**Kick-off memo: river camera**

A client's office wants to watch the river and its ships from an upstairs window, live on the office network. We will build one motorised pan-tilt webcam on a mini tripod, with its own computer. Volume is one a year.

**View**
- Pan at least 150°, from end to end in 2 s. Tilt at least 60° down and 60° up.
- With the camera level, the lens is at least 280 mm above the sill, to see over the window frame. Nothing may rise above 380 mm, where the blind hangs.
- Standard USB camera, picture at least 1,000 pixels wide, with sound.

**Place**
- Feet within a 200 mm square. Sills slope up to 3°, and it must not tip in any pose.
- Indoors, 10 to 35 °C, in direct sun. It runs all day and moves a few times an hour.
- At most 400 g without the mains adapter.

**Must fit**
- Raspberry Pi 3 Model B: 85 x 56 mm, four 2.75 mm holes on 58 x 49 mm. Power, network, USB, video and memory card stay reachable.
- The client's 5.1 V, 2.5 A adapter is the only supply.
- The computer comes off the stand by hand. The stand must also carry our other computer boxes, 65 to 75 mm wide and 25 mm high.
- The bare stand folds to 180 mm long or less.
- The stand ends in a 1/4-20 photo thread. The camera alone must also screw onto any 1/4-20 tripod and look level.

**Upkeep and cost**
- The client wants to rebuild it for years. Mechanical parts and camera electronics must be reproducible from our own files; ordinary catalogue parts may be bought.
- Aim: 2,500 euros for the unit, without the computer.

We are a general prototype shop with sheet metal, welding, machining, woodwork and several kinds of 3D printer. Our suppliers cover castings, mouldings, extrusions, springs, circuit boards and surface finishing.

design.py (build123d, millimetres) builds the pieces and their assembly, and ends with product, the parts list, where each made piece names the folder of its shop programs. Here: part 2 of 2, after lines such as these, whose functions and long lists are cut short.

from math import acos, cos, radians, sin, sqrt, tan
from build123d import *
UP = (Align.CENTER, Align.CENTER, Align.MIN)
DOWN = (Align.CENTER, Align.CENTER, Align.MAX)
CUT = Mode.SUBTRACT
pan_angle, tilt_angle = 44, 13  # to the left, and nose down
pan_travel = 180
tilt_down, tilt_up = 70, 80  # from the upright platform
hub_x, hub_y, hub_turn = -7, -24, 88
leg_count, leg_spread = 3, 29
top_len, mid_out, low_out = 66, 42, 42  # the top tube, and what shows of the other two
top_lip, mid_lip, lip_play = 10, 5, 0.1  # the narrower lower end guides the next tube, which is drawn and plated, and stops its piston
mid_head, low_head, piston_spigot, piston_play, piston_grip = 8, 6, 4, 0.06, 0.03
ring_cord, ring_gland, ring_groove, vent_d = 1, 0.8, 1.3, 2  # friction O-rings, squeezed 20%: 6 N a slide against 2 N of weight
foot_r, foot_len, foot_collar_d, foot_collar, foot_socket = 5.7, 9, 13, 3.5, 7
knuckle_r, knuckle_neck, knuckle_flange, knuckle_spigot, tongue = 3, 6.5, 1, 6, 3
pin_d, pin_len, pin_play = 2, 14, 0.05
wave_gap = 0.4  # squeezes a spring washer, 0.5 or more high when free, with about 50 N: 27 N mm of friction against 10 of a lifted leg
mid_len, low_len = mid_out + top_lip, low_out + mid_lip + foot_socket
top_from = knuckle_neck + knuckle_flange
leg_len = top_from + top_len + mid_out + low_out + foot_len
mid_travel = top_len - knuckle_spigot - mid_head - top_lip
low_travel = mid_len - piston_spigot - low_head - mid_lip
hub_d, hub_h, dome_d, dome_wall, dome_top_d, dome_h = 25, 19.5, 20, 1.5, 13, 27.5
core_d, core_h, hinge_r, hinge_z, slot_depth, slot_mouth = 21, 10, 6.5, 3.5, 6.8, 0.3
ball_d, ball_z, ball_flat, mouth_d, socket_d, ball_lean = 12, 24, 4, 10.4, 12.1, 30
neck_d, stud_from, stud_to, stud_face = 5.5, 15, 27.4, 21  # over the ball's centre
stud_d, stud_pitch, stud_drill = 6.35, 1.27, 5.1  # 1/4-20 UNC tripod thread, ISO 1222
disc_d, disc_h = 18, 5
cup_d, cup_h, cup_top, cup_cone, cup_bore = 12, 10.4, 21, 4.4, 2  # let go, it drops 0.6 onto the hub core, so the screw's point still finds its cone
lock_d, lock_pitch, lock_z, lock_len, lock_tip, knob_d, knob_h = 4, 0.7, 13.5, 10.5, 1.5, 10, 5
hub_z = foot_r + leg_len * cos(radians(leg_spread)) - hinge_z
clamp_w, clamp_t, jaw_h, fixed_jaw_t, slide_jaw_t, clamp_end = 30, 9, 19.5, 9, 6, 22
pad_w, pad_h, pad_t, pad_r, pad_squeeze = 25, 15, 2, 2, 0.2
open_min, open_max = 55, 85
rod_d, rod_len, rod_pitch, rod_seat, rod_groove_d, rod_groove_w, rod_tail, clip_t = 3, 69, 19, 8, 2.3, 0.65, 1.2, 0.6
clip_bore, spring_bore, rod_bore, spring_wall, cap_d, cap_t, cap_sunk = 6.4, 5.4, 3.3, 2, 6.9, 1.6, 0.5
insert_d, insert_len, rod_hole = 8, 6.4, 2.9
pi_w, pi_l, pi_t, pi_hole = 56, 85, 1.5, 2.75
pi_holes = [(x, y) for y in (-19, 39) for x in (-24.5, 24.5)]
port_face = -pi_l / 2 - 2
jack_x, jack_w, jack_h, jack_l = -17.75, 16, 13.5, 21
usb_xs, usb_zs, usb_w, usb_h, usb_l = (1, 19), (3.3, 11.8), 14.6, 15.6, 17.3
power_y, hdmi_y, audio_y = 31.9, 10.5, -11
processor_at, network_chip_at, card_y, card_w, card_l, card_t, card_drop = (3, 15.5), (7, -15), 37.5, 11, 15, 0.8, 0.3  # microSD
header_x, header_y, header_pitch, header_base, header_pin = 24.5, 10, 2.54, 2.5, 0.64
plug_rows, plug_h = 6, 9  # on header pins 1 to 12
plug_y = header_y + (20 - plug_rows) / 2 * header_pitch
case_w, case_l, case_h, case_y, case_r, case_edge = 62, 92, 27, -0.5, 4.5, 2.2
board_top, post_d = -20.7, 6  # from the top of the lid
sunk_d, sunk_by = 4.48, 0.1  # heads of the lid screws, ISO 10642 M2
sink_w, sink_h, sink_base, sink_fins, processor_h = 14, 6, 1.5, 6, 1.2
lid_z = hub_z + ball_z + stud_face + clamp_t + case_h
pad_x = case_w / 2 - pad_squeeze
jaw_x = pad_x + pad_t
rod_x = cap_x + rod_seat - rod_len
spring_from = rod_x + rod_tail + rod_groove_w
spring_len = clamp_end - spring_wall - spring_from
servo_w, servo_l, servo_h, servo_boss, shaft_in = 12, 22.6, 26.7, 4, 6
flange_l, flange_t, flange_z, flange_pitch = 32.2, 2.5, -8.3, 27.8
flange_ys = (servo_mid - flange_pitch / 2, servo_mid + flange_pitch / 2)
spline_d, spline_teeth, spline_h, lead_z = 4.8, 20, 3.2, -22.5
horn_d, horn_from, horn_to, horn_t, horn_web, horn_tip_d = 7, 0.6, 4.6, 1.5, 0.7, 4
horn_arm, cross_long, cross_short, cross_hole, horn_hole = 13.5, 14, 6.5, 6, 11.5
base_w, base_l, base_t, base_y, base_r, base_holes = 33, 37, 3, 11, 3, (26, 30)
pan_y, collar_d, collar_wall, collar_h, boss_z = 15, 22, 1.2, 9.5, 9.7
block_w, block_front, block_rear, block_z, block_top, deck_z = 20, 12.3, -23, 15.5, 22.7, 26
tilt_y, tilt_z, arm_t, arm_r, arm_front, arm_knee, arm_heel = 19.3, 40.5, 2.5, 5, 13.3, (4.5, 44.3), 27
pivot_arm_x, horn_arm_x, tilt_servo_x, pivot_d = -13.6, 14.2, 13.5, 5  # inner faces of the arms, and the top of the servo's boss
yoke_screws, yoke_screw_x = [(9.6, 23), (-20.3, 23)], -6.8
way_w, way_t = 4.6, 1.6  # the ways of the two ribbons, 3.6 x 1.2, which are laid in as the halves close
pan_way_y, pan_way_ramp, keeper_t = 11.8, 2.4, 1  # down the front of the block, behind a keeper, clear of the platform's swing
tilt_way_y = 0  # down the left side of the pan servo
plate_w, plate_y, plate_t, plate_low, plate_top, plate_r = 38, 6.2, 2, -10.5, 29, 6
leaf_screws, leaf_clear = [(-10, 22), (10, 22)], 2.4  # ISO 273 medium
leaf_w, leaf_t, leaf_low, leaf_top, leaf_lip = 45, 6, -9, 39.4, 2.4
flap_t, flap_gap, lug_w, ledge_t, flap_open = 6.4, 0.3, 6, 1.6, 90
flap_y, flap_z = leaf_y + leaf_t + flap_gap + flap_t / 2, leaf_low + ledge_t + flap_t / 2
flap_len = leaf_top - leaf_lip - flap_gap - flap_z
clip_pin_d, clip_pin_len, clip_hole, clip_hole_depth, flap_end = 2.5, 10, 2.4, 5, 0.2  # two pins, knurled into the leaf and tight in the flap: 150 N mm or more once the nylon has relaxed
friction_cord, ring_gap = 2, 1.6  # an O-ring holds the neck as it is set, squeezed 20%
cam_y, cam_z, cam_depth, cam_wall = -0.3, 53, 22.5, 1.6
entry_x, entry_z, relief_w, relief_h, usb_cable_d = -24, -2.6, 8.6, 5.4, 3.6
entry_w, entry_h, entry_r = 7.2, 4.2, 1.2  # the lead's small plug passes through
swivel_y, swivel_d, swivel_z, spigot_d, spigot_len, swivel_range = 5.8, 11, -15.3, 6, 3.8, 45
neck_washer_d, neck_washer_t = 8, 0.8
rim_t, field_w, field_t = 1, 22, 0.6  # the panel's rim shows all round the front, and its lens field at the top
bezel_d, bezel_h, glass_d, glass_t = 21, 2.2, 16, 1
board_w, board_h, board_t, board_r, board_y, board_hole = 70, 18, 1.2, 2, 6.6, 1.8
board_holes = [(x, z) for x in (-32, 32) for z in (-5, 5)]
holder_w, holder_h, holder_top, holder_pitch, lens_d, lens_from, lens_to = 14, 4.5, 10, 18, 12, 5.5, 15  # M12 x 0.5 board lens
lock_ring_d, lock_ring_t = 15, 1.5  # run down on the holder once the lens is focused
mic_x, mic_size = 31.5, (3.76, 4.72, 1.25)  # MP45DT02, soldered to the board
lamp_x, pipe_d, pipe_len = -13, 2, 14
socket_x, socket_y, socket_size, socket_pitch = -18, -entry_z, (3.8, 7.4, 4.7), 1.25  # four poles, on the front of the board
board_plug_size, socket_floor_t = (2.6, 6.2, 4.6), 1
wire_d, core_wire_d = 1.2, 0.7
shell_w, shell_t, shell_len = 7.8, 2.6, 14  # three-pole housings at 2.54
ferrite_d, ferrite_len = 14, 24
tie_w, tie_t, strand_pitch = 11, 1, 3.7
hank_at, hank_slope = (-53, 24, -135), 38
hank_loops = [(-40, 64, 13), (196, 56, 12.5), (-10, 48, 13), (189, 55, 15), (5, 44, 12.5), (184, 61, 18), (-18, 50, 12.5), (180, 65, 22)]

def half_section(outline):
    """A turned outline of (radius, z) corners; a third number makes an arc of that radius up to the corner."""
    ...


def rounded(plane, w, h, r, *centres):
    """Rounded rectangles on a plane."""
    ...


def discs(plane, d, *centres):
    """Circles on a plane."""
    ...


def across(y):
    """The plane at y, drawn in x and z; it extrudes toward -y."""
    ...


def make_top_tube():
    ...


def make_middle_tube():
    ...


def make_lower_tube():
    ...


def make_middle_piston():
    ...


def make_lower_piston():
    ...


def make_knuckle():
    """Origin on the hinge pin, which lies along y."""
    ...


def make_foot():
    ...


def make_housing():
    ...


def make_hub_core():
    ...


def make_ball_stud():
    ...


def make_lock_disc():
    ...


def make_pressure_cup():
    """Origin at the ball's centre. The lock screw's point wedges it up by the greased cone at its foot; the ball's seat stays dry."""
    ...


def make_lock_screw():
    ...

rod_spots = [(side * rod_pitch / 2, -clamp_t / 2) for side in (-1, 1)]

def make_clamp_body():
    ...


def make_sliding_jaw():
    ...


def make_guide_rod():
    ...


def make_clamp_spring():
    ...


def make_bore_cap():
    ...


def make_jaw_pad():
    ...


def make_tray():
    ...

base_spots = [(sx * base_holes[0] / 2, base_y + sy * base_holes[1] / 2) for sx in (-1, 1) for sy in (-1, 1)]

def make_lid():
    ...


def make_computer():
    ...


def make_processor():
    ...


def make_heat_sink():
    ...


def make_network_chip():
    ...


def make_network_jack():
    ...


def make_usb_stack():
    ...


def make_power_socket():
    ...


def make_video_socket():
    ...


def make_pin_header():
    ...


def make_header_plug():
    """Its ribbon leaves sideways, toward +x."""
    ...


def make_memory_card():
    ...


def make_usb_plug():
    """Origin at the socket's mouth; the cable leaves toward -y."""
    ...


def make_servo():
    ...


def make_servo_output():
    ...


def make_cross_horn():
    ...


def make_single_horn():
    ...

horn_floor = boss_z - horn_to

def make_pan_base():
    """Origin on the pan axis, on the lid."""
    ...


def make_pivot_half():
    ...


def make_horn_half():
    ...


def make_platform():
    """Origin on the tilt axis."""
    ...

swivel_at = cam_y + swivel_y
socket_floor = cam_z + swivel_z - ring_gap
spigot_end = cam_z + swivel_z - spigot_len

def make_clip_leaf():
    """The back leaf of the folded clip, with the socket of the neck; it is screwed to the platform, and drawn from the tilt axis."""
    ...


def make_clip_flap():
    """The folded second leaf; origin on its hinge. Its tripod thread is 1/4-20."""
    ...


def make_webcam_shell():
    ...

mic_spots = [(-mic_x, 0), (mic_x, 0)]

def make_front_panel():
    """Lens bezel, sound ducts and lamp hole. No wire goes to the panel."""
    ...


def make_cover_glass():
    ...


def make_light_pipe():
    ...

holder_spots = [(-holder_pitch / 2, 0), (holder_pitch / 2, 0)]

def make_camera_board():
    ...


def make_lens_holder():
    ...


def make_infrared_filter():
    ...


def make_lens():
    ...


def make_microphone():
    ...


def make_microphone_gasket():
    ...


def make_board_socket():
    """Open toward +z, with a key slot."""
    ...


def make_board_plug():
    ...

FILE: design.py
def make_strain_relief():
    with BuildPart() as relief:
        extrude(rounded(Plane.XZ, relief_w, relief_h, 2.4), 0.7)
        extrude(rounded(Plane.XZ, entry_w, entry_h, entry_r), -cam_wall)
        extrude(rounded(across(cam_wall), relief_w, relief_h, 2.4), -0.8)
        extrude(discs(across(-1), usb_cable_d), -cam_wall - 2, mode=CUT)
    return relief.part


# ================================================================ On the leads
def make_ferrite():
    with BuildPart() as sleeve:
        Cylinder(ferrite_d / 2, ferrite_len - 6)
        fillet(sleeve.edges().filter_by(GeomType.CIRCLE), 1.5)
        Cylinder(4, ferrite_len)
        fillet(sleeve.edges().group_by(Axis.Z)[0] + sleeve.edges().group_by(Axis.Z)[-1], 1)
        Cylinder(usb_cable_d / 2, ferrite_len, mode=CUT)
    return sleeve.part


def make_cable_tie():
    """A hook-and-loop strap round nine strands, which run along x."""
    with BuildPart() as tie:
        extrude(rounded(Plane.YZ, 5 * strand_pitch + 2 * tie_t, 2 * strand_pitch + 2 * tie_t, 1.8 + tie_t), tie_w / 2, both=True)
        extrude(rounded(Plane.YZ, 5 * strand_pitch, 2 * strand_pitch, 1.8), tie_w / 2, both=True, mode=CUT)
    return tie.part


def make_servo_plug():
    with BuildPart() as plug:
        extrude(rounded(Plane.XY, shell_w, shell_t, 0.5), -shell_len)
        with GridLocations(header_pitch, 0, 3, 1):
            Box(header_pin - 0.02, header_pin - 0.02, 6.5, align=DOWN, mode=CUT)
    return plug.part


def make_jumper_plug():
    with BuildPart() as plug:
        extrude(rounded(Plane.XY, shell_w, shell_t, 0.3), shell_len)
        with GridLocations(header_pitch, 0, 3, 1):
            Box(header_pin, header_pin, 6, align=DOWN)
    return plug.part


# ================================================================ Standard parts
def sunk_screw(d, length, head_d, key):
    with BuildPart() as screw:
        revolve(half_section([(0, -length), (0.4 * d, -length), (d / 2, 0.1 * d - length), (d / 2, (d - head_d) / 2), (head_d / 2, 0), (0, 0)]), Axis.Z)
        with BuildSketch():
            RegularPolygon(key / 2, 6, major_radius=False)
        extrude(amount=-0.45 * d, mode=CUT)
    return screw.part


def pan_screw(d, length, head_d, head_h, point=0):
    """Cross-recessed; a tapping screw has a point."""
    with BuildPart() as screw:
        tip = [(0.1 * d, -length), (d / 2, point - length)] if point else [(0.38 * d, -length), (d / 2, 0.12 * d - length)]
        revolve(half_section([(0, -length), *tip, (d / 2, 0), (head_d / 2, 0), (head_d / 2, 0.55 * head_h), (head_d / 3, head_h), (0, head_h)]), Axis.Z)
        with Locations((0, 0, head_h)):
            Box(0.55 * head_d, 0.22 * d, 0.55 * head_h, align=DOWN, mode=CUT)
            Box(0.22 * d, 0.55 * head_d, 0.55 * head_h, align=DOWN, mode=CUT)
    return screw.part


def tapping_screw(d, length):
    return pan_screw(d, length, 1.9 * d, 0.83 * d, 0.8 * d)


def ring(bore, outside, h, align=UP):
    with BuildPart() as part:
        Cylinder(outside / 2, h, align=align)
        Cylinder(bore / 2, h, align=align, mode=CUT)
    return part.part


def dowel(d, length):
    with BuildPart() as pin:
        Cylinder(d / 2, length, align=UP)
        chamfer(pin.edges().filter_by(GeomType.CIRCLE), 0.2)
    return pin.part


def o_ring(bore, cord=ring_cord):
    with BuildPart() as part:
        Torus((bore + cord) / 2, cord / 2)
    return part.part


def make_e_clip():
    with BuildPart() as clip:
        add(ring(rod_groove_d, 6, clip_t))
        with Locations((2.5, 0, 0)):
            Box(5, 1.94, clip_t, align=UP, mode=CUT)
    return clip.part


# ================================================================ Places
ALONG_X, AGAINST_X, ALONG_Y, AGAINST_Y, FLIP = Rot(0, 90, 0), Rot(0, -90, 0), Rot(-90, 0, 0), Rot(90, 0, 0), Rot(0, 180, 0)
hub = Pos(hub_x, hub_y, hub_z) * Rot(0, 0, hub_turn)
hinges = [hub * Rot(0, 0, 360 / leg_count * k) * Pos(hinge_r, 0, hinge_z) for k in range(leg_count)]
legs = [hinge * Rot(0, -leg_spread, 0) for hinge in hinges]
mid_top = -(top_from + top_len - top_lip)
low_top = mid_top - mid_len + mid_lip
ball = hub * Pos(0, 0, ball_z)
lock_r = cup_d / 2 - cup_cone + lock_z + lock_d / 2 - lock_tip - (cup_top - cup_h)  # where the screw's point lies on the cup's cone
lock = hub * Pos(lock_r, 0, lock_z) * AGAINST_X
case = Pos(0, 0, lid_z)
clamp = case * Pos(0, hub_y, -case_h)
rods = [clamp * Pos(rod_x, y, z) * ALONG_X for y, z in rod_spots]
pad_z = jaw_h - pad_h / 2 - 0.5
computer = case * Pos(0, 0, board_top)
usb_plug = computer * Pos(usb_xs[0], port_face, usb_zs[1])
base = case * Pos(0, pan_y, 0)
yoke = base * Rot(0, 0, pan_angle)
pan_output = base * Pos(0, 0, boss_z) * FLIP
pan_servo = yoke * Pos(0, 0, boss_z) * Rot(180, 0, 0)
tilt_axis = yoke * Pos(0, tilt_y, tilt_z)
head = tilt_axis * Rot(-tilt_angle, 0, 0)
shaft_out = Location(Plane((tilt_servo_x, 0, 0), (0, 1, 0), (1, 0, 0)))
tilt_output, tilt_servo = tilt_axis * shaft_out, head * shaft_out
flap = head * Pos(0, flap_y, flap_z)
swivel = head * Pos(0, swivel_at, 0)
webcam = head * Pos(0, cam_y, cam_z)
board = webcam * Pos(0, board_y, 0) * ALONG_Y
optics = board * Pos(0, 0, board_t)
mics = [optics * Pos(x, y) for x, y in mic_spots]
board_plug = optics * Pos(socket_x, socket_y, socket_floor_t)


def spot(place, x=0, y=0, z=0):
    return list((place * Pos(x, y, z)).position)


def way(place, x, y, z):
    return list((place * Pos(x, y, z)).position - place.position)


def aimed(at, toward, side=(0, 1, 0)):
    """A place on the case's body with its z along toward, and its x as near to side as may be."""
    z = Vector(toward).normalized()
    return case * Location(Plane(at, Vector(side) - z * z.dot(Vector(side)), z))


ferrite = aimed((9, -93, -55), (0.26, 0, -1))
hank = case * Pos(*hank_at) * Rot(0, hank_slope, 0)
joiners = [aimed((-30, -37, -57.6), (-0.15, 0.25, 1), (1, 0.3, 0)), aimed((-22, 3, -46), (0.8, 0.45, 0.35), (-0.5, 0.85, 0))]  # where each servo's plug meets its jumper


def lead(d, finish, stations, shift=0):
    """A cable through stations (body, place, point, heading, width); shift moves it along the width of its ribbon. Without a heading it flows from neighbour to neighbour."""
    points = [Vector(spot(place, *point)) for _, place, point, _, _ in stations]
    through = []
    for k, (body, place, _, heading, width) in enumerate(stations):
        if heading:
            along = Vector(way(place, *heading)).normalized()
        else:
            before, after = points[k] - points[k - 1], points[k + 1] - points[k]
            along = (before / before.length ** 2 + after / after.length ** 2).normalized()
        side = Vector(way(place, *width))
        through.append([body, list(points[k] + (side - along * along.dot(side)).normalized() * shift), list(along)])
    return {"d": d, "finish": finish, "through": through}


def run(body, place, *points, heading=None, width=(0, 1, 0)):
    return [(body, place, point, heading, width) for point in points]


def ribbon(stations):
    return [lead(wire_d, f"{colour} plastic", stations, wire_d * k) for k, colour in ((-1, "#5a2a1a"), (0, "#d92b1c"), (1, "#f58220"))]


def hank_stations():
    stations = run("case", hank, (-tie_w / 2, -2 * strand_pitch, strand_pitch / 2), (tie_w / 2, -2 * strand_pitch, strand_pitch / 2), heading=(1, 0, 0))
    for k, (bearing, length, half) in enumerate(hank_loops):
        out = 1 - 2 * (k % 2)  # to the right on the upper row of strands, back on the lower
        y0, y1 = (k // 2 - 2) * strand_pitch, ((k + 1) // 2 - 2) * strand_pitch
        loop = hank * Pos(out * tie_w / 2, 0, 0) * Rot(0, -bearing, 0)
        for n, turn in enumerate((105, 50, 0, -50, -105)):
            stations += run("case", loop, (length - tie_w / 2 - half + half * cos(radians(turn)), y0 + (y1 - y0) * n / 4, half * sin(radians(turn))), heading=(sin(radians(turn)), 0, -cos(radians(turn))))
        stations += run("case", hank, *[(side * out * tie_w / 2, y1, -out * strand_pitch / 2) for side in (1, -1)], heading=(-out, 0, 0))
    return stations


def leads():
    upright, sideways = (0, 0, 1), (1, 0, 0)
    usb = [*run("webcam", webcam, (entry_x, cam_wall + 0.8, entry_z), (entry_x, -0.7, entry_z), heading=(0, -1, 0), width=sideways), *run("webcam", webcam, (entry_x - 6.5, -13, entry_z - 15.5), heading=(-0.45, 0.15, -1)),
           *run("case", case, (-47, 15, -10), (-48, 18, -50), (-56, 17, -95), (-62, 16.6, -117)), *hank_stations(),
           *run("case", case, (-34, 31, -141), (-14, 22, -122), (12, -6, -106), (22, -35, -93), (23, -62, -90), (19, -78, -88), width=upright),
           *run("case", ferrite, (0, 0, ferrite_len / 2), (0, 0, -ferrite_len / 2), heading=(0, 0, -1), width=sideways),
           *run("case", usb_plug, (0.5, -46.5, -13), heading=(-0.12, 0.05, 1), width=sideways), *run("case", usb_plug, (0, -34, 0), heading=(0, 1, 0), width=sideways)]
    # The four cores arch from the board's gap into the plug; drawn out straight, they hold it 10 clear of the shell's mouth
    plug_top, arch = socket_floor_t + board_plug_size[2], (socket_x - entry_x) / 2
    cores = [lead(core_wire_d, f"{colour} plastic", [
        *run("webcam", webcam, (entry_x, cam_wall + 0.8, entry_z - core_wire_d * k), heading=(0, 1, 0), width=upright), *run("webcam", optics, (entry_x, socket_y + core_wire_d * k, 0), (entry_x, socket_y + k, plug_top + arch), heading=upright),
        *run("webcam", optics, (entry_x + arch, socket_y + socket_pitch * k, plug_top + 2 * arch), heading=sideways),
        *run("webcam", optics, *[(socket_x, socket_y + socket_pitch * k, z) for z in (plug_top + arch, plug_top)], heading=(0, 0, -1))])
        for k, colour in ((-1.5, "black"), (-0.5, "green"), (0.5, "white"), (1.5, "red"))]
    down, pan_way, tilt_way = (0, 0, -1), pan_way_y + way_t / 2, -(servo_w + way_t) / 2
    pan = [*run("yoke", pan_servo, (0, -shaft_in, lead_z), heading=(0, -1, 0), width=sideways), *run("yoke", yoke, (0, 9.7, 28.5), heading=down, width=sideways), *run("yoke", yoke, (0, 11.2, 25.6), heading=(0, 1.3, -1), width=sideways),
           *run("yoke", yoke, (0, pan_way, block_top), (0, pan_way, block_z + 1), heading=down, width=sideways), *run("yoke", yoke, (4.6, 11.6, 11.9), heading=(1, -0.5, 0), width=upright),
           *run("yoke", yoke, (9.8, 4.5, 12), (10, -6, 11.8), (3.5, -16, 10.5), width=upright),
           *run("case", case, (-18, -6.5, 6.5), width=(0, -1, 0.5)), *run("case", case, (-33, -6, 2.5), (-37.5, -4.5, -8), (-40, -4, -28), (-42.5, -6, -43), (-40, -6.8, -50.7), width=(0, -1, 0)),
           *run("case", joiners[1], (0, 0, -shell_len), heading=upright, width=(-1, 0, 0))]
    # The tilt ribbon runs back beside the pan servo, behind the platform's swing; looking up, it draws 16 of slack through its way from the loose turn under the yoke
    tilt = [*run("platform", tilt_servo, (0, -shaft_in, lead_z), heading=(0, -1, 0), width=sideways), *run("yoke", yoke, (-9.5, 6, 30.5), heading=(0.15, -1, -0.15), width=down),
            *run("yoke", yoke, (tilt_way, tilt_way_y, deck_z - 2), (tilt_way, tilt_way_y, block_z + 1), heading=down), *run("yoke", yoke, (-7.6, 4.8, 11.9), heading=(0.1, 1, 0), width=upright),
            *run("yoke", yoke, (-1.5, 10, 11.9), (6.5, 6.5, 11.9), (8, -5, 11.8), (3, -13.5, 10.8), width=upright),
            *run("case", case, (-22, -2, 10.5), width=(0, -1, 0.6)), *run("case", case, (-36, -5, 4.5), (-42.5, -10.5, -3.5), (-45, -22, -16), (-46, -33, -32), (-46.5, -40, -52), (-43, -43, -70), width=(0, -1, 0)),
            *run("case", case, (-36, -43.5, -78.5), width=(0, -1, 0.4)), *run("case", case, (-29, -42.3, -76.5), width=(-1, -1, 0)),
            *run("case", joiners[0], (0, 0, -shell_len), heading=upright, width=(-1, 0, 0))]
    jumpers = []
    for joiner, y, under in ((joiners[0], plug_y - 2.2, [(-31.5, -25.5, -39.1), (-26, -10, -38.4), (-14, 3, -33), (10, 16, -30)]), (joiners[1], plug_y + 2.2, [(10, 22, -32.5)])):
        z = board_top + header_base + plug_h - 2
        jumpers += ribbon([*run("case", joiner, (0, 0, shell_len), heading=upright, width=(-1, 0, 0)), *run("case", case, *under, width=(0, -1, 0)), *run("case", case, (29, y, -29.5), heading=sideways, width=(0, -1, 0)),
                           *run("case", case, (35.2, y, -23.3), (35.2, y, z - 4.2), heading=upright, width=(0, -1, 0)), *run("case", case, (case_w / 2, y, z), (header_x + header_pitch + 0.3, y, z), heading=(-1, 0, 0), width=(0, -1, 0))])
    return [lead(usb_cable_d, "black rubber", usb), *cores, *ribbon(pan), *ribbon(tilt), *jumpers]


if __name__ == "__main__":
    knuckle, top_tube, middle_tube, lower_tube, foot = make_knuckle(), make_top_tube(), make_middle_tube(), make_lower_tube(), make_foot()
    middle_piston, lower_piston, middle_ring, lower_ring = make_middle_piston(), make_lower_piston(), o_ring(7), o_ring(6)
    leg_pin, hinge_washer, tripod_insert = dowel(pin_d, pin_len), ring(2.2, 5, wave_gap), ring(stud_d, insert_d, insert_len)
    rod, spring, e_clip, bore_cap, pad = make_guide_rod(), make_clamp_spring(), make_e_clip(), make_bore_cap(), make_jaw_pad()
    case_insert, lid_screw, usb_stack = ring(2, 3, 3, DOWN), sunk_screw(2, 25, sunk_d, 1.3), make_usb_stack()
    servo, servo_output, shaft_screw = make_servo(), make_servo_output(), pan_screw(2, 5, 4, 1.6)
    short_screw, yoke_screw, small_screw, clip_pin = tapping_screw(2, 8), tapping_screw(2, 12), tapping_screw(1.6, 5), dowel(clip_pin_d, clip_pin_len)
    microphone, gasket, servo_plug, jumper_plug = make_microphone(), make_microphone_gasket(), make_servo_plug(), make_jumper_plug()
    assembly = Compound(children=[
        hub * make_housing(),  # Housing-1
        hub * make_hub_core(),  # Hub core-1
        *[h * Pos(0, -pin_len / 2, 0) * ALONG_Y * leg_pin for h in hinges],  # Leg pin
        *[h * Pos(0, tongue / 2, 0) * ALONG_Y * hinge_washer for h in hinges],  # Hinge washer
        *[leg * knuckle for leg in legs],  # Knuckle
        *[leg * Pos(0, 0, -top_from) * top_tube for leg in legs],  # Top tube
        *[leg * Pos(0, 0, mid_top) * middle_tube for leg in legs],  # Middle tube
        *[leg * Pos(0, 0, mid_top) * middle_piston for leg in legs],  # Middle piston
        *[leg * Pos(0, 0, mid_top + mid_head / 2) * middle_ring for leg in legs],  # Middle ring
        *[leg * Pos(0, 0, low_top) * lower_tube for leg in legs],  # Lower tube
        *[leg * Pos(0, 0, low_top) * lower_piston for leg in legs],  # Lower piston
        *[leg * Pos(0, 0, low_top + low_head / 2) * lower_ring for leg in legs],  # Lower ring
        *[leg * Pos(0, 0, foot_len - leg_len) * foot for leg in legs],  # Foot
        ball * make_pressure_cup(),  # Pressure cup-1
        lock * make_lock_screw(),  # Lock screw-1
        ball * make_ball_stud(),  # Ball stud-1
        ball * Pos(0, 0, stud_face) * make_lock_disc(),  # Lock disc-1
        clamp * make_clamp_body(),  # Clamp body-1
        ball * Pos(0, 0, stud_face) * tripod_insert,  # Tripod insert-1
        clamp * make_sliding_jaw(),  # Sliding jaw-1
        *[r * rod for r in rods],  # Guide rod
        *[r * Pos(0, 0, rod_tail + rod_groove_w - clip_t) * e_clip for r in rods],  # Rod clip
        *[r * Pos(0, 0, spring_from - rod_x) * spring for r in rods],  # Clamp spring
        *[clamp * Pos(cap_sunk - jaw_x - fixed_jaw_t, y, z) * ALONG_X * bore_cap for y, z in rod_spots],  # Bore cap
        *[clamp * Location(Plane((side * pad_x, 0, pad_z), (0, 1, 0), (side, 0, 0))) * pad for side in (-1, 1)],  # Jaw pad
        case * make_tray(),  # Tray-1
        case * make_lid(),  # Lid-1
        *[computer * Pos(x, y, -pi_t) * case_insert for x, y in pi_holes],  # Case insert
        *[case * Pos(x, y, -sunk_by) * lid_screw for x, y in pi_holes],  # Lid screw
        computer * make_computer(),  # Computer-1
        computer * Pos(*processor_at) * make_processor(),  # Processor-1
        computer * Pos(*processor_at, processor_h) * make_heat_sink(),  # Heat sink-1
        computer * Pos(*network_chip_at) * make_network_chip(),  # Network chip-1
        computer * Pos(jack_x, port_face, 0) * make_network_jack(),  # Network jack-1
        *[computer * Pos(x, port_face, 0) * usb_stack for x in usb_xs],  # USB stack
        computer * Pos(-pi_w / 2 - 1, power_y, 0) * make_power_socket(),  # Power socket-1
        computer * Pos(-pi_w / 2 - 1.5, hdmi_y, 0) * make_video_socket(),  # Video socket-1
        computer * Pos(header_x, header_y, 0) * make_pin_header(),  # Pin header-1
        computer * Pos(header_x, plug_y, header_base) * make_header_plug(),  # Header plug-1
        computer * Pos(0, card_y, -pi_t - card_drop - card_t) * make_memory_card(),  # Memory card-1
        usb_plug * make_usb_plug(),  # USB plug-1
        base * make_pan_base(),  # Pan base-1
        *[case * Pos(x, y, base_t) * short_screw for x, y in base_spots],  # Base screw
        pan_output * make_cross_horn(),  # Cross horn-1
        *[base * Pos(x, 0, horn_floor + horn_t) * small_screw for x in (-cross_hole, cross_hole)],  # Horn screw
        pan_servo * servo,  # Pan servo-1
        pan_output * servo_output,  # Pan output-1
        *[place * Pos(0, 0, spline_h + horn_web) * shaft_screw for place in (pan_output, tilt_output)],  # Shaft screw
        yoke * make_pivot_half(),  # Pivot half-1
        yoke * make_horn_half(),  # Horn half-1
        *[yoke * Pos(yoke_screw_x, y, z) * AGAINST_X * yoke_screw for y, z in yoke_screws],  # Yoke screw
        tilt_output * make_single_horn(),  # Single horn-1
        tilt_axis * Pos(tilt_servo_x + horn_to, -horn_hole, 0) * ALONG_X * small_screw,  # Horn screw-3
        tilt_servo * servo,  # Tilt servo-1
        tilt_output * servo_output,  # Tilt output-1
        *[tilt_servo * Pos(0, y, flange_z) * short_screw for y in flange_ys],  # Flange screw
        head * make_platform(),  # Platform-1
        *[head * Pos(x, plate_y, z) * AGAINST_Y * short_screw for x, z in leaf_screws],  # Leaf screw
        head * make_clip_leaf(),  # Clip leaf-1
        flap * make_clip_flap(),  # Clip flap-1
        *[flap * Pos(side * leaf_w / 2, 0, 0) * Rot(0, -90 * side, 0) * clip_pin for side in (-1, 1)],  # Clip pin
        flap * Pos(0, flap_t / 2 + ledge_t, flap_len / 2) * AGAINST_Y * tripod_insert,  # Tripod insert-2
        webcam * make_webcam_shell(),  # Webcam shell-1
        swivel * Pos(0, 0, socket_floor + ring_gap / 2) * o_ring(spigot_d, friction_cord),  # Neck ring-1
        swivel * Pos(0, 0, spigot_end - neck_washer_t) * ring(2.7, neck_washer_d, neck_washer_t),  # Neck washer-1
        swivel * Pos(0, 0, spigot_end - neck_washer_t) * FLIP * tapping_screw(2.5, 6.5),  # Neck screw-1
        webcam * make_front_panel(),  # Front panel-1
        webcam * Pos(0, cam_depth + bezel_h - glass_t - 0.2, 0) * ALONG_Y * make_cover_glass(),  # Cover glass-1
        webcam * Pos(lamp_x, cam_depth + rim_t - pipe_len, 0) * ALONG_Y * make_light_pipe(),  # Light pipe-1
        board * make_camera_board(),  # Camera board-1
        *[optics * Pos(x, y, 0) * small_screw for x, y in board_holes],  # Board screw
        optics * make_lens_holder(),  # Lens holder-1
        *[board * Pos(x, y, 0) * FLIP * small_screw for x, y in holder_spots],  # Holder screw
        optics * Pos(0, 0, 4) * make_infrared_filter(),  # Infrared filter-1
        optics * make_lens(),  # Lens-1
        optics * Pos(0, 0, holder_top) * ring(lens_d, lock_ring_d, lock_ring_t),  # Lens lock ring-1
        *[mic * microphone for mic in mics],  # Microphone
        *[mic * Pos(0, 0, mic_size[2]) * gasket for mic in mics],  # Microphone gasket
        optics * Pos(socket_x, socket_y) * make_board_socket(),  # Board socket-1
        board_plug * make_board_plug(),  # Board plug-1
        webcam * Pos(entry_x, 0, entry_z) * make_strain_relief(),  # Strain relief-1
        ferrite * make_ferrite(),  # Ferrite-1
        hank * make_cable_tie(),  # Cable tie-1
        *[joiner * servo_plug for joiner in joiners],  # Servo plug
        *[joiner * jumper_plug for joiner in joiners],  # Jumper plug
    ])

    def made(name, material, finish, **more):
        return {name: {"folder": name.lower().replace(" ", "_"), "material": material, "finish": finish, **more}}

    def unit(name, sold_as, finish, material, grams, **more):
        return {name: {"bought": sold_as, "finish": finish, "material": material, "grams": grams, **more}}

    def thread(male, d, pitch, a, b):
        return {"male": male, "d": d, "pitch": pitch, "from": [0, 0, a], "to": [0, 0, b]}

    def put(*copies, at=None, come=(0, 0, 1), travel=20):
        return {"put": list(copies), "from": way(at, *come), "travel": travel} if at is not None else {"put": list(copies)}

    def each(name, *numbers):
        return [f"{name}-{k}" for k in numbers]

    def hinge(name, on, moves, place, axis, span, **more):
        return {"name": name, "type": "hinge", "on": on, "moves": moves, "at": spot(place), "axis": way(place, *axis), "range": span, **more}

    def slide(name, on, moves, place, axis, span, **more):
        return {**hinge(name, on, moves, place, axis, span, **more), "type": "slide"}

    X, Y, Z, BACK_X, BACK_Y, BACK_Z = (1, 0, 0), (0, 1, 0), (0, 0, 1), (-1, 0, 0), (0, -1, 0), (0, 0, -1)
    BLACK, PI, SG90 = "black plastic", "Raspberry Pi 3 Model B, 5 V 2.5 A", "SG90 micro servo 5 V, 0.18 N m, 0.7 A stalled, with potentiometer and driver"
    numbered_legs = list(enumerate(legs, 1))
    on_computer = ["Processor-1", "Network chip-1", "Network jack-1", "USB stack-1", "USB stack-2", "Power socket-1", "Video socket-1", "Pin header-1"]

    product = {
        "name": "MoinCam pan-tilt webcam on a mini tripod",
        "yearly": 1,  # a one-off build
        "pieces": {
            **made("Housing", "aluminium 6061-T6", "anodised aluminium", threads=[{"male": False, "d": lock_d, "pitch": lock_pitch, "from": [hub_d / 2, 0, lock_z], "to": [socket_d / 2, 0, lock_z]}]),
            **made("Hub core", "aluminium 6061-T6", "aluminium"),
            **made("Knuckle", "brass C360", "chrome"),
            **made("Top tube", "brass C260", "black paint"),
            **made("Middle tube", "brass C260", "dark chrome"),
            **made("Lower tube", "brass C260", "dark chrome"),
            **made("Middle piston", "acetal (POM)", "white plastic"),
            **made("Lower piston", "acetal (POM)", "white plastic"),
            **made("Pressure cup", "brass C360", "brass"),

            **made("Lock screw", "brass C360", "chrome", threads=[thread(True, lock_d, lock_pitch, -lock_tip, 1.5 - lock_len)]),
            **made("Ball stud", "brass C360", "chrome", threads=[thread(True, stud_d, stud_pitch, stud_to, stud_from)]),
            **made("Lock disc", "aluminium 6061-T6", "anodised aluminium", threads=[thread(False, stud_d, stud_pitch, 0, -disc_h)]),
            **made("Clamp body", "PA12", BLACK),
            **made("Sliding jaw", "PA12", BLACK),
            **made("Bore cap", "PA12", BLACK),
            **made("Guide rod", "stainless steel 303", "stainless steel"),
            **made("Clamp spring", "spring steel", "steel"),
            **made("Jaw pad", "rubber EPDM", "black rubber"),
            **made("Tray", "PETG", "white plastic"),
            **made("Lid", "PETG", "white plastic"),
            **made("Pan base", "PA12", BLACK),
            **made("Pivot half", "PA12", BLACK),
            **made("Horn half", "PA12", BLACK),
            **made("Platform", "PA12", BLACK),
            **made("Clip leaf", "PA12", BLACK),
            **made("Clip flap", "PA12", BLACK),
            **made("Webcam shell", "PA12", BLACK),
            **made("Front panel", "PA12", BLACK),
            **made("Cover glass", "acrylic", "clear"),
            **made("Light pipe", "acrylic", "clear"),
            **made("Camera board", "FR4", "green"),
            **made("Microphone gasket", "foam", "black foam"),
            "Leg pin": {"bought": f"ISO2338 2x{pin_len}"},
            "Hinge washer": {"bought": "DIN137 M2"},
            "Neck ring": {"bought": "ORING 6x2"},
            "Middle ring": {"bought": "ORING 7x1"},
            "Lower ring": {"bought": "ORING 6x1"},
            "Rod clip": {"bought": "DIN6799 2.3"},
            "Case insert": {"bought": "INSERT M2x3"},
            "Lid screw": {"bought": "ISO10642 M2x25", "finish": "steel"},
            "Shaft screw": {"bought": "ISO7045 M2x5"},
            "Base screw": {"bought": "TAPPING 2x8"},
            "Yoke screw": {"bought": "TAPPING 2x12"},
            "Flange screw": {"bought": "TAPPING 2x8"},
            "Leaf screw": {"bought": "TAPPING 2x8"},
            "Neck screw": {"bought": "TAPPING 2.5x6.5"},
            **{name: {"bought": "TAPPING 1.6x5"} for name in ("Horn screw", "Board screw", "Holder screw")},
            **unit("Neck washer", "wide washer DIN 9021 M2.5", "zinc steel", "steel", 0.3),
            **unit("Clip pin", "hinge pin 2.5 x 10, outer end knurled to 2.7", "steel", "steel", 0.4),
            **unit("Foot", "rubber ball foot for 7.5 mm tube", "black rubber", "rubber", 1),
            **unit("Tripod insert", "knurled heat-set insert 1/4-20 x 6.4", "brass", "brass", 0.9, threads=[thread(False, stud_d, stud_pitch, 0, insert_len)]),
            **unit("Computer", PI, "#1f7a3d plastic", "FR4", 20),
            **unit("Processor", PI, BLACK, "plastic", 0.6),
            **unit("Network chip", PI, BLACK, "plastic", 0.2),
            **unit("Network jack", PI, "nickel", "steel", 5, inside=BLACK),
            **unit("USB stack", PI, "nickel", "steel", 5, inside=BLACK),
            **unit("Power socket", PI, "nickel", "steel", 0.3),
            **unit("Video socket", PI, "nickel", "steel", 1.8),
            **unit("Pin header", PI, BLACK, "plastic", 3),
            **unit("Heat sink", "self-adhesive heat sink 14 x 14 x 6", "aluminium", "aluminium", 2),
            **unit("Memory card", "microSD card 32 GB", BLACK, "plastic", 0.3),
            **unit("Header plug", "2 x 6 socket, 2.54 mm, side entry, 3 A", BLACK, "plastic", 1),
            **unit("USB plug", "USB type A plug, moulded on its cable", BLACK, "PVC", 5),
            **{k: v for axis in ("Pan", "Tilt") for k, v in {
                **unit(f"{axis} servo", SG90, "#1c3cb4 plastic", "PC", 8.6),
                **unit(f"{axis} output", SG90, "white plastic", "acetal", 0.4, threads=[thread(False, 2, 0.4, spline_h, spline_h - 5)])}.items()},
            **unit("Cross horn", "SG90 cross horn, 20 splines, three arms clipped, two holes opened to 1.7", "white plastic", "PA6", 0.3),
            **unit("Single horn", "SG90 single-arm horn, 20 splines, one hole opened to 1.7", "white plastic", "PA6", 0.2),
            **unit("Lens holder", "M12 x 0.5 lens holder, 18 mm screw pitch", BLACK, "PC", 0.8, threads=[thread(False, lens_d, 0.5, holder_top, 4.5)]),
            **unit("Lens", "M12 x 0.5 lens, 3.6 mm f/2.2, four elements", "black glass", "glass", 2.5, threads=[thread(True, lens_d, 0.5, lens_from, lens_to - 3)]),
            **unit("Lens lock ring", "M12 x 0.5 lens lock ring, 15 x 1.5", "black anodised aluminium", "aluminium", 0.3, threads=[thread(False, lens_d, 0.5, 0, lock_ring_t)]),
            **unit("Infrared filter", "infrared cut filter 650 nm, 7.6 x 7.6 x 0.5", "clear", "glass", 0.1),
            **unit("Microphone", "MP45DT02 MEMS microphone, top port, 3.3 V", "nickel", "brass", 0.1),
            **unit("Board socket", "keyed 4-pole socket, top entry, 1.25 mm, 1 A", "white plastic", "PA6", 0.2),
            **unit("Board plug", "keyed 4-pole crimp plug, 1.25 mm, 1 A", "white plastic", "PA6", 0.1),
            **unit("Strain relief", "strain relief, moulded on the 3.6 mm cable", "black rubber", "rubber", 0.2),
            **unit("Ferrite", "ferrite sleeve 14 x 24", BLACK, "ferrite", 7),
            **unit("Cable tie", "hook-and-loop cable tie, 11 mm", "black fabric", "fabric", 0.4),
            **unit("Servo plug", "3-pole servo socket housing, 2.54 mm, 3 A", BLACK, "plastic", 0.4),
            **unit("Jumper plug", "3-pole jumper pin housing, 2.54 mm, 3 A", BLACK, "plastic", 0.4),
        },
        "bodies": {
            "hub": ["Housing-1"],
            **{f"leg {k}": [f"Knuckle-{k}", f"Top tube-{k}"] for k, _ in numbered_legs},
            **{f"middle {k}": [f"Middle tube-{k}", f"Middle piston-{k}", f"Middle ring-{k}"] for k, _ in numbered_legs},
            **{f"lower {k}": [f"Lower tube-{k}", f"Lower piston-{k}", f"Lower ring-{k}", f"Foot-{k}"] for k, _ in numbered_legs},
            "lock screw": ["Lock screw-1"],
            "clamp": ["Ball stud-1", "Lock disc-1", "Clamp body-1", "Tripod insert-1", *each("Bore cap", 1, 2), *each("Clamp spring", 1, 2), "Jaw pad-1"],
            "case": ["Tray-1", "Lid-1", *each("Case insert", 1, 2, 3, 4), *each("Lid screw", 1, 2, 3, 4),
                     "Computer-1", *on_computer, "Heat sink-1", "Header plug-1", "Memory card-1", "USB plug-1", "Pan base-1", *each("Base screw", 1, 2, 3, 4), "Cross horn-1", *each("Horn screw", 1, 2), "Pan output-1", "Shaft screw-1",
                     "Ferrite-1", "Cable tie-1", *each("Servo plug", 1, 2), *each("Jumper plug", 1, 2)],  # these last hang on their cables
            "jaw": ["Sliding jaw-1", "Jaw pad-2", *each("Guide rod", 1, 2), *each("Rod clip", 1, 2)],
            "yoke": ["Pivot half-1", "Horn half-1", "Pan servo-1", *each("Yoke screw", 1, 2), "Single horn-1", "Horn screw-3", "Tilt output-1", "Shaft screw-2"],
            "platform": ["Platform-1", "Tilt servo-1", *each("Flange screw", 1, 2), "Clip leaf-1", *each("Leaf screw", 1, 2), *each("Clip pin", 1, 2), "Neck ring-1"],
            "flap": ["Clip flap-1", "Tripod insert-2"],
            "webcam": ["Webcam shell-1", "Front panel-1", "Cover glass-1", "Light pipe-1", "Camera board-1", *each("Board screw", 1, 2, 3, 4), "Lens holder-1", *each("Holder screw", 1, 2), "Infrared filter-1", "Lens-1", "Lens lock ring-1",
                       *each("Microphone", 1, 2), *each("Microphone gasket", 1, 2), "Board socket-1", "Board plug-1", "Strain relief-1", "Neck washer-1", "Neck screw-1"],
        },
        "joins": [
            ["Hub core-1", "Housing-1", "press"],
            *[[f"{a}-{k}", f"{b}-{k}", how] for k, _ in numbered_legs for a, b, how in (
                ("Knuckle", "Top tube", "press"), ("Middle piston", "Middle tube", "crimp"), ("Lower piston", "Lower tube", "crimp"), ("Foot", "Lower tube", "glue"))],
            *[[pin, "Hub core-1", "press"] for pin in each("Leg pin", 1, 2, 3)],  # m6 pins in reamed holes; the housing shuts them in
            ["Tripod insert-1", "Clamp body-1", "press"], ["Tripod insert-2", "Clip flap-1", "press"],  # melted in
            *[[cap, "Clamp body-1", "glue"] for cap in each("Bore cap", 1, 2)],
            *[[rod, "Sliding jaw-1", "press"] for rod in each("Guide rod", 1, 2)],
            *[[f"Rod clip-{k}", f"Guide rod-{k}", "snap"] for k in (1, 2)],
            ["Jaw pad-1", "Clamp body-1", "glue"], ["Jaw pad-2", "Sliding jaw-1", "glue"],
            *[[insert, "Tray-1", "press"] for insert in each("Case insert", 1, 2, 3, 4)],  # melted in
            ["Heat sink-1", "Processor-1", "glue"],
            ["Header plug-1", "Pin header-1", "press"], ["Memory card-1", "Computer-1", "press"], ["USB plug-1", "USB stack-1", "press"],  # held by their contact springs
            ["Pan servo-1", "Pivot half-1", "clamp"], ["Pan servo-1", "Horn half-1", "clamp"],
            *[[pin, "Clip leaf-1", "press"] for pin in each("Clip pin", 1, 2)],
            ["Front panel-1", "Webcam shell-1", "snap"], ["Cover glass-1", "Front panel-1", "glue"], ["Light pipe-1", "Front panel-1", "glue"], ["Infrared filter-1", "Lens holder-1", "glue"],
            *[[part, "Camera board-1", "solder"] for part in ("Board socket-1", *each("Microphone", 1, 2))],
            *[[gasket, "Front panel-1", "glue"] for gasket in each("Microphone gasket", 1, 2)],  # self-adhesive
            ["Strain relief-1", "Webcam shell-1", "press"],  # buttoned through the wall
            ["Board plug-1", "Board socket-1", "press"], *[[f"Servo plug-{k}", f"Jumper plug-{k}", "press"] for k in (1, 2)],  # held by their contact springs
        ],
        "joints": [
            hinge("pan", "case", "yoke", base, Z, [-pan_travel / 2 - pan_angle, pan_travel / 2 - pan_angle]),
            hinge("tilt", "yoke", "platform", tilt_axis, X, [tilt_angle - tilt_down, tilt_angle + tilt_up]),
            hinge("neck", "platform", "webcam", swivel, Z, [-swivel_range, swivel_range], holds_by=["Neck ring-1", "Webcam shell-1"]),
            hinge("clip", "platform", "flap", flap, BACK_X, [0, flap_open], holds_by=["Clip pin-1", "Clip flap-1"]),
            {**hinge("ball head", "hub", "clamp", ball, Z, {"tilt": [-ball_lean, ball_lean], "lean": [-ball_lean, ball_lean], "turn": [-180, 180]}, holds_by=["Pressure cup-1", "Ball stud-1"], after={"lock": -180}), "type": "ball"},
            {**hinge("lock", "hub", "lock screw", lock, Z, [-13 * 360, 0]), "type": "screw", "pitch": lock_pitch, "comes_out": True},
            slide("jaw", "clamp", "jaw", clamp, X, [open_min - case_w, open_max - case_w], after={"case": 40}),
            slide("case", "clamp", "case", clamp, Y, [0, 40], holds_by=["Jaw pad-2", "Tray-1"], comes_out=True),
            *[hinge(f"leg {k}", "hub", f"leg {k}", leg, Y, [0, leg_spread], holds_by=[f"Hinge washer-{k}", f"Knuckle-{k}"], lifted=True) for k, leg in numbered_legs],
            *[slide(f"middle {k}", f"leg {k}", f"middle {k}", leg * Pos(0, 0, mid_top), Z, [0, mid_travel], holds_by=[f"Middle ring-{k}", f"Top tube-{k}"], lifted=True) for k, leg in numbered_legs],
            *[slide(f"lower {k}", f"middle {k}", f"lower {k}", leg * Pos(0, 0, low_top), Z, [0, low_travel], holds_by=[f"Lower ring-{k}", f"Middle tube-{k}"], lifted=True) for k, leg in numbered_legs],
        ],
        "stops": [
            {"joint": "jaw", "at": open_min - case_w, "between": ["Sliding jaw-1", "Clamp body-1"]},
            {"joint": "jaw", "at": open_max - case_w, "between": ["Rod clip-1", "Clamp body-1"]},
            *[{"joint": "neck", "at": at, "between": ["Webcam shell-1", "Clip leaf-1"]} for at in (-swivel_range, swivel_range)],
            {"joint": "clip", "at": flap_open, "between": ["Clip flap-1", "Clip leaf-1"]},
            {"joint": "lock", "at": 0, "between": ["Lock screw-1", "Pressure cup-1"]},
            *[{"joint": f"{joint} {k}", "at": at, "between": [f"{a}-{k}", b if b[-1].isdigit() else f"{b}-{k}"]} for k, _ in numbered_legs for joint, at, a, b in (
                ("leg", 0, "Knuckle", "Housing-1"), ("middle", 0, "Middle piston", "Top tube"), ("middle", mid_travel, "Middle piston", "Knuckle"),
                ("lower", 0, "Lower piston", "Middle tube"), ("lower", low_travel, "Lower piston", "Middle piston"))],
        ],
        "springs": [{"copy": f"Clamp spring-{k}", "from": ["jaw", spot(r, 0, 0, spring_from - rod_x)], "to": ["clamp", spot(r, 0, 0, spring_from - rod_x + spring_len)]} for k, r in enumerate(rods, 1)],
        # Each SG90: a brushed motor and four spur stages of about 260 to 1 in all; a third of the stall torque is taken as rated
        "drives": [{"joint": axis.lower(), "by": [f"{axis} servo-1", f"{axis} output-1"], "rated": 0.06, "peak": 0.18, "speed": 600, "brake": False} for axis in ("Pan", "Tilt")],
        "tools": [{"on": "Cover glass-1", "at": spot(webcam, 0, cam_depth + bezel_h, 0), "payload_kg": 0}],  # the webcam itself is the load
        # 5.1 V, 2.5 A: from a mains adapter (left out) into the computer's micro USB socket and its 2.5 A resettable fuse; pulling that plug stops the drives
        #   computer, 0.9 A while it streams
        #   pan servo, 0.25 A running, 0.7 A stalled: header pins 2 (5 V), 6 (ground), 12 (GPIO 18, 50 Hz pulses), jumper 2, its own ribbon
        #   tilt servo, 0.25 A running, 0.7 A stalled: header pins 4 (5 V), 9 (ground), 11 (GPIO 17), jumper 1, its own ribbon
        #   each servo holds its own driver and potentiometer; there are no brakes, fans or stop button
        #   webcam, 0.2 A: upper socket of the middle USB stack, the USB cable, four cores to the camera board's socket
        #   the computer ramps the pulses, so the servos start without their stall current: 1.6 A in all, 2.05 A with one servo held fast
        # 3.3, 2.8 and 1.2 V: regulators on the camera board, for video processor, sensor, lamp and microphones
        "cables": leads(),
        "order": [
            *[{"group": f"leg {k}", "steps": [
                put(f"Lower piston-{k}"), put(f"Lower ring-{k}", at=leg, travel=6), put(f"Lower tube-{k}", at=leg, come=BACK_Z, travel=6),
                put(f"Middle tube-{k}", at=leg, come=BACK_Z, travel=mid_len + low_len), put(f"Middle piston-{k}", at=leg, travel=6), put(f"Middle ring-{k}", at=leg, travel=7),
                put(f"Top tube-{k}", at=leg, come=BACK_Z, travel=leg_len + 10), put(f"Knuckle-{k}", at=leg, travel=8), put(f"Foot-{k}", at=leg, come=BACK_Z, travel=9)]} for k, leg in numbered_legs],
            {"group": "legs", "steps": [put("Hub core-1"), *[step for k, h in enumerate(hinges, 1) for step in (
                put(f"@leg {k}", at=h, come=BACK_Z, travel=12), put(f"Hinge washer-{k}", at=h, come=X, travel=10), put(f"Leg pin-{k}", at=h, come=Y))]]},
            {"group": "ball head", "steps": [put("Housing-1"), put("Ball stud-1", at=hub, come=BACK_Z, travel=55), put("Pressure cup-1", at=hub, come=BACK_Z, travel=25), put("Lock screw-1", at=hub, come=X, travel=10)]},
            *[{"group": f"rod {k}", "steps": [put(f"Guide rod-{k}"), put(f"Rod clip-{k}", at=r, come=BACK_X, travel=6), put(f"Clamp spring-{k}", at=r, travel=rod_len)]} for k, r in enumerate(rods, 1)],
            {"group": "clamp", "steps": [
                put("Clamp body-1"), put("Tripod insert-1", at=clamp, come=BACK_Z, travel=8), put("Jaw pad-1", at=clamp, come=X), *[put(f"@rod {k}", at=clamp, come=BACK_X, travel=85) for k in (1, 2)],
                put("Sliding jaw-1", at=clamp, come=X), put("Jaw pad-2", at=clamp, come=BACK_X), put("Bore cap-1", "Bore cap-2", at=clamp, come=BACK_X, travel=5)]},
            {"group": "horn half", "steps": [put("Horn half-1"), put("Single horn-1", at=yoke, come=X, travel=8), put("Horn screw-3", at=yoke, come=X, travel=8)]},
            {"group": "bracket", "steps": [
                put("Pivot half-1"), put("Platform-1", at=yoke, come=BACK_X, travel=60), put("Tilt servo-1", "Tilt output-1", at=yoke, come=X, travel=40), put("Flange screw-1", "Flange screw-2", at=yoke, come=X),
                put("Pan servo-1", "Pan output-1", at=yoke, come=X), put("@horn half", at=yoke, come=X, travel=25), put("Yoke screw-1", "Yoke screw-2", at=yoke, come=BACK_X, travel=25), put("Shaft screw-2", at=yoke, come=X, travel=8)]},
            {"group": "base", "steps": [put("Pan base-1"), put("Cross horn-1", at=base, travel=8), put("Horn screw-1", "Horn screw-2", at=base, travel=10)]},
            {"group": "lid", "steps": [put("Lid-1"), put("@base", at=case), put(*each("Base screw", 1, 2, 3, 4), at=case), put("@bracket", at=case), put("Shaft screw-1", at=case, come=BACK_Z)]},
            {"group": "computer", "steps": [
                put("Tray-1"), put(*each("Case insert", 1, 2, 3, 4), at=case, travel=25), {"put": ["Computer-1", *on_computer], "path": [[1.2, 0, 0], [0, 0, 30]]}, put("Heat sink-1", "Header plug-1", at=case),
                put("Memory card-1", at=case, come=Y), put("@lid", at=case, travel=25), put(*each("Lid screw", 1, 2, 4), at=case, travel=80),
                {"put": ["Lid screw-3"], "path": [[0, 0, 26], [-50, 0, 0]]}]},  # it goes straight in, with the head panned to the right
            {"group": "lens", "steps": [put("Lens-1"), put("Lens lock ring-1", at=board, come=BACK_Z, travel=8)]},
            {"group": "camera board", "steps": [
                put("Camera board-1"), put("Board socket-1", *each("Microphone", 1, 2), at=board), put("Lens holder-1", at=board), put("Holder screw-1", "Holder screw-2", at=board, come=BACK_Z, travel=8),
                put("Infrared filter-1", at=board, travel=10), put("@lens", at=board, travel=10)]},
            {"group": "front panel", "steps": [put("Front panel-1"), put("Cover glass-1", at=board, travel=5), put("Light pipe-1", at=board), put(*each("Microphone gasket", 1, 2), at=board, come=BACK_Z, travel=5)]},
            # The lead goes through the wall plug first; its cores stand up through the board's gap, and are plugged in from the front
            {"group": "webcam", "steps": [
                put("Webcam shell-1"), put("Strain relief-1", at=board, come=BACK_Z, travel=5), put("@camera board", at=board, travel=25), put(*each("Board screw", 1, 2, 3, 4), at=board, travel=25),
                put("Board plug-1", at=board, travel=15), put("@front panel", at=board),
                put("Neck ring-1", at=head, come=BACK_Z, travel=10), put("Clip leaf-1", at=head, come=BACK_Z, travel=12), {"put": ["Neck washer-1"], "path": [way(head, 0, 0, -4), way(head, 0, -10, 0)]}, put("Neck screw-1", at=head, come=BACK_Z, travel=12),
                put("Clip flap-1", at=head, come=Y, travel=10), put("Clip pin-1", at=head, come=BACK_X, travel=12), put("Clip pin-2", at=head, come=X, travel=12), put("Tripod insert-2", at=head, come=Y, travel=8)]},
            put("@legs"), put("@ball head", at=hub, travel=15), put("Lock disc-1", at=hub, travel=15), put("@clamp", at=hub, travel=10),
            put("@computer", at=case, travel=25), put("@webcam", at=head, come=Y, travel=25), put(*each("Leaf screw", 1, 2), at=head, come=BACK_Y), put("USB plug-1", at=case, come=BACK_Y, travel=15),
            put("Ferrite-1", at=case, come=BACK_Y), {"put": ["Cable tie-1"], "in_place": "tied"},
            *[step for k, joiner in enumerate(joiners, 1) for step in (put(f"Jumper plug-{k}", at=case, come=BACK_X, travel=40), put(f"Servo plug-{k}", at=joiner, come=BACK_Z, travel=8))],
        ],
        "show": [{"move": {"pan": 35, "tilt": 8}, "seconds": 1}, {"move": {"pan": -110, "tilt": 0}, "seconds": 2.2}, {"move": {"pan": -44, "tilt": 55}, "seconds": 1.1}, {"move": {"tilt": -30}, "seconds": 1.1}, {"move": {"pan": 0, "tilt": 0}, "seconds": 0.8}],
        "spec": {"grams": 340, "volts": 5, "watts": 12.5, "mates": [["Ball stud-1", "1/4-20"]]},
    }
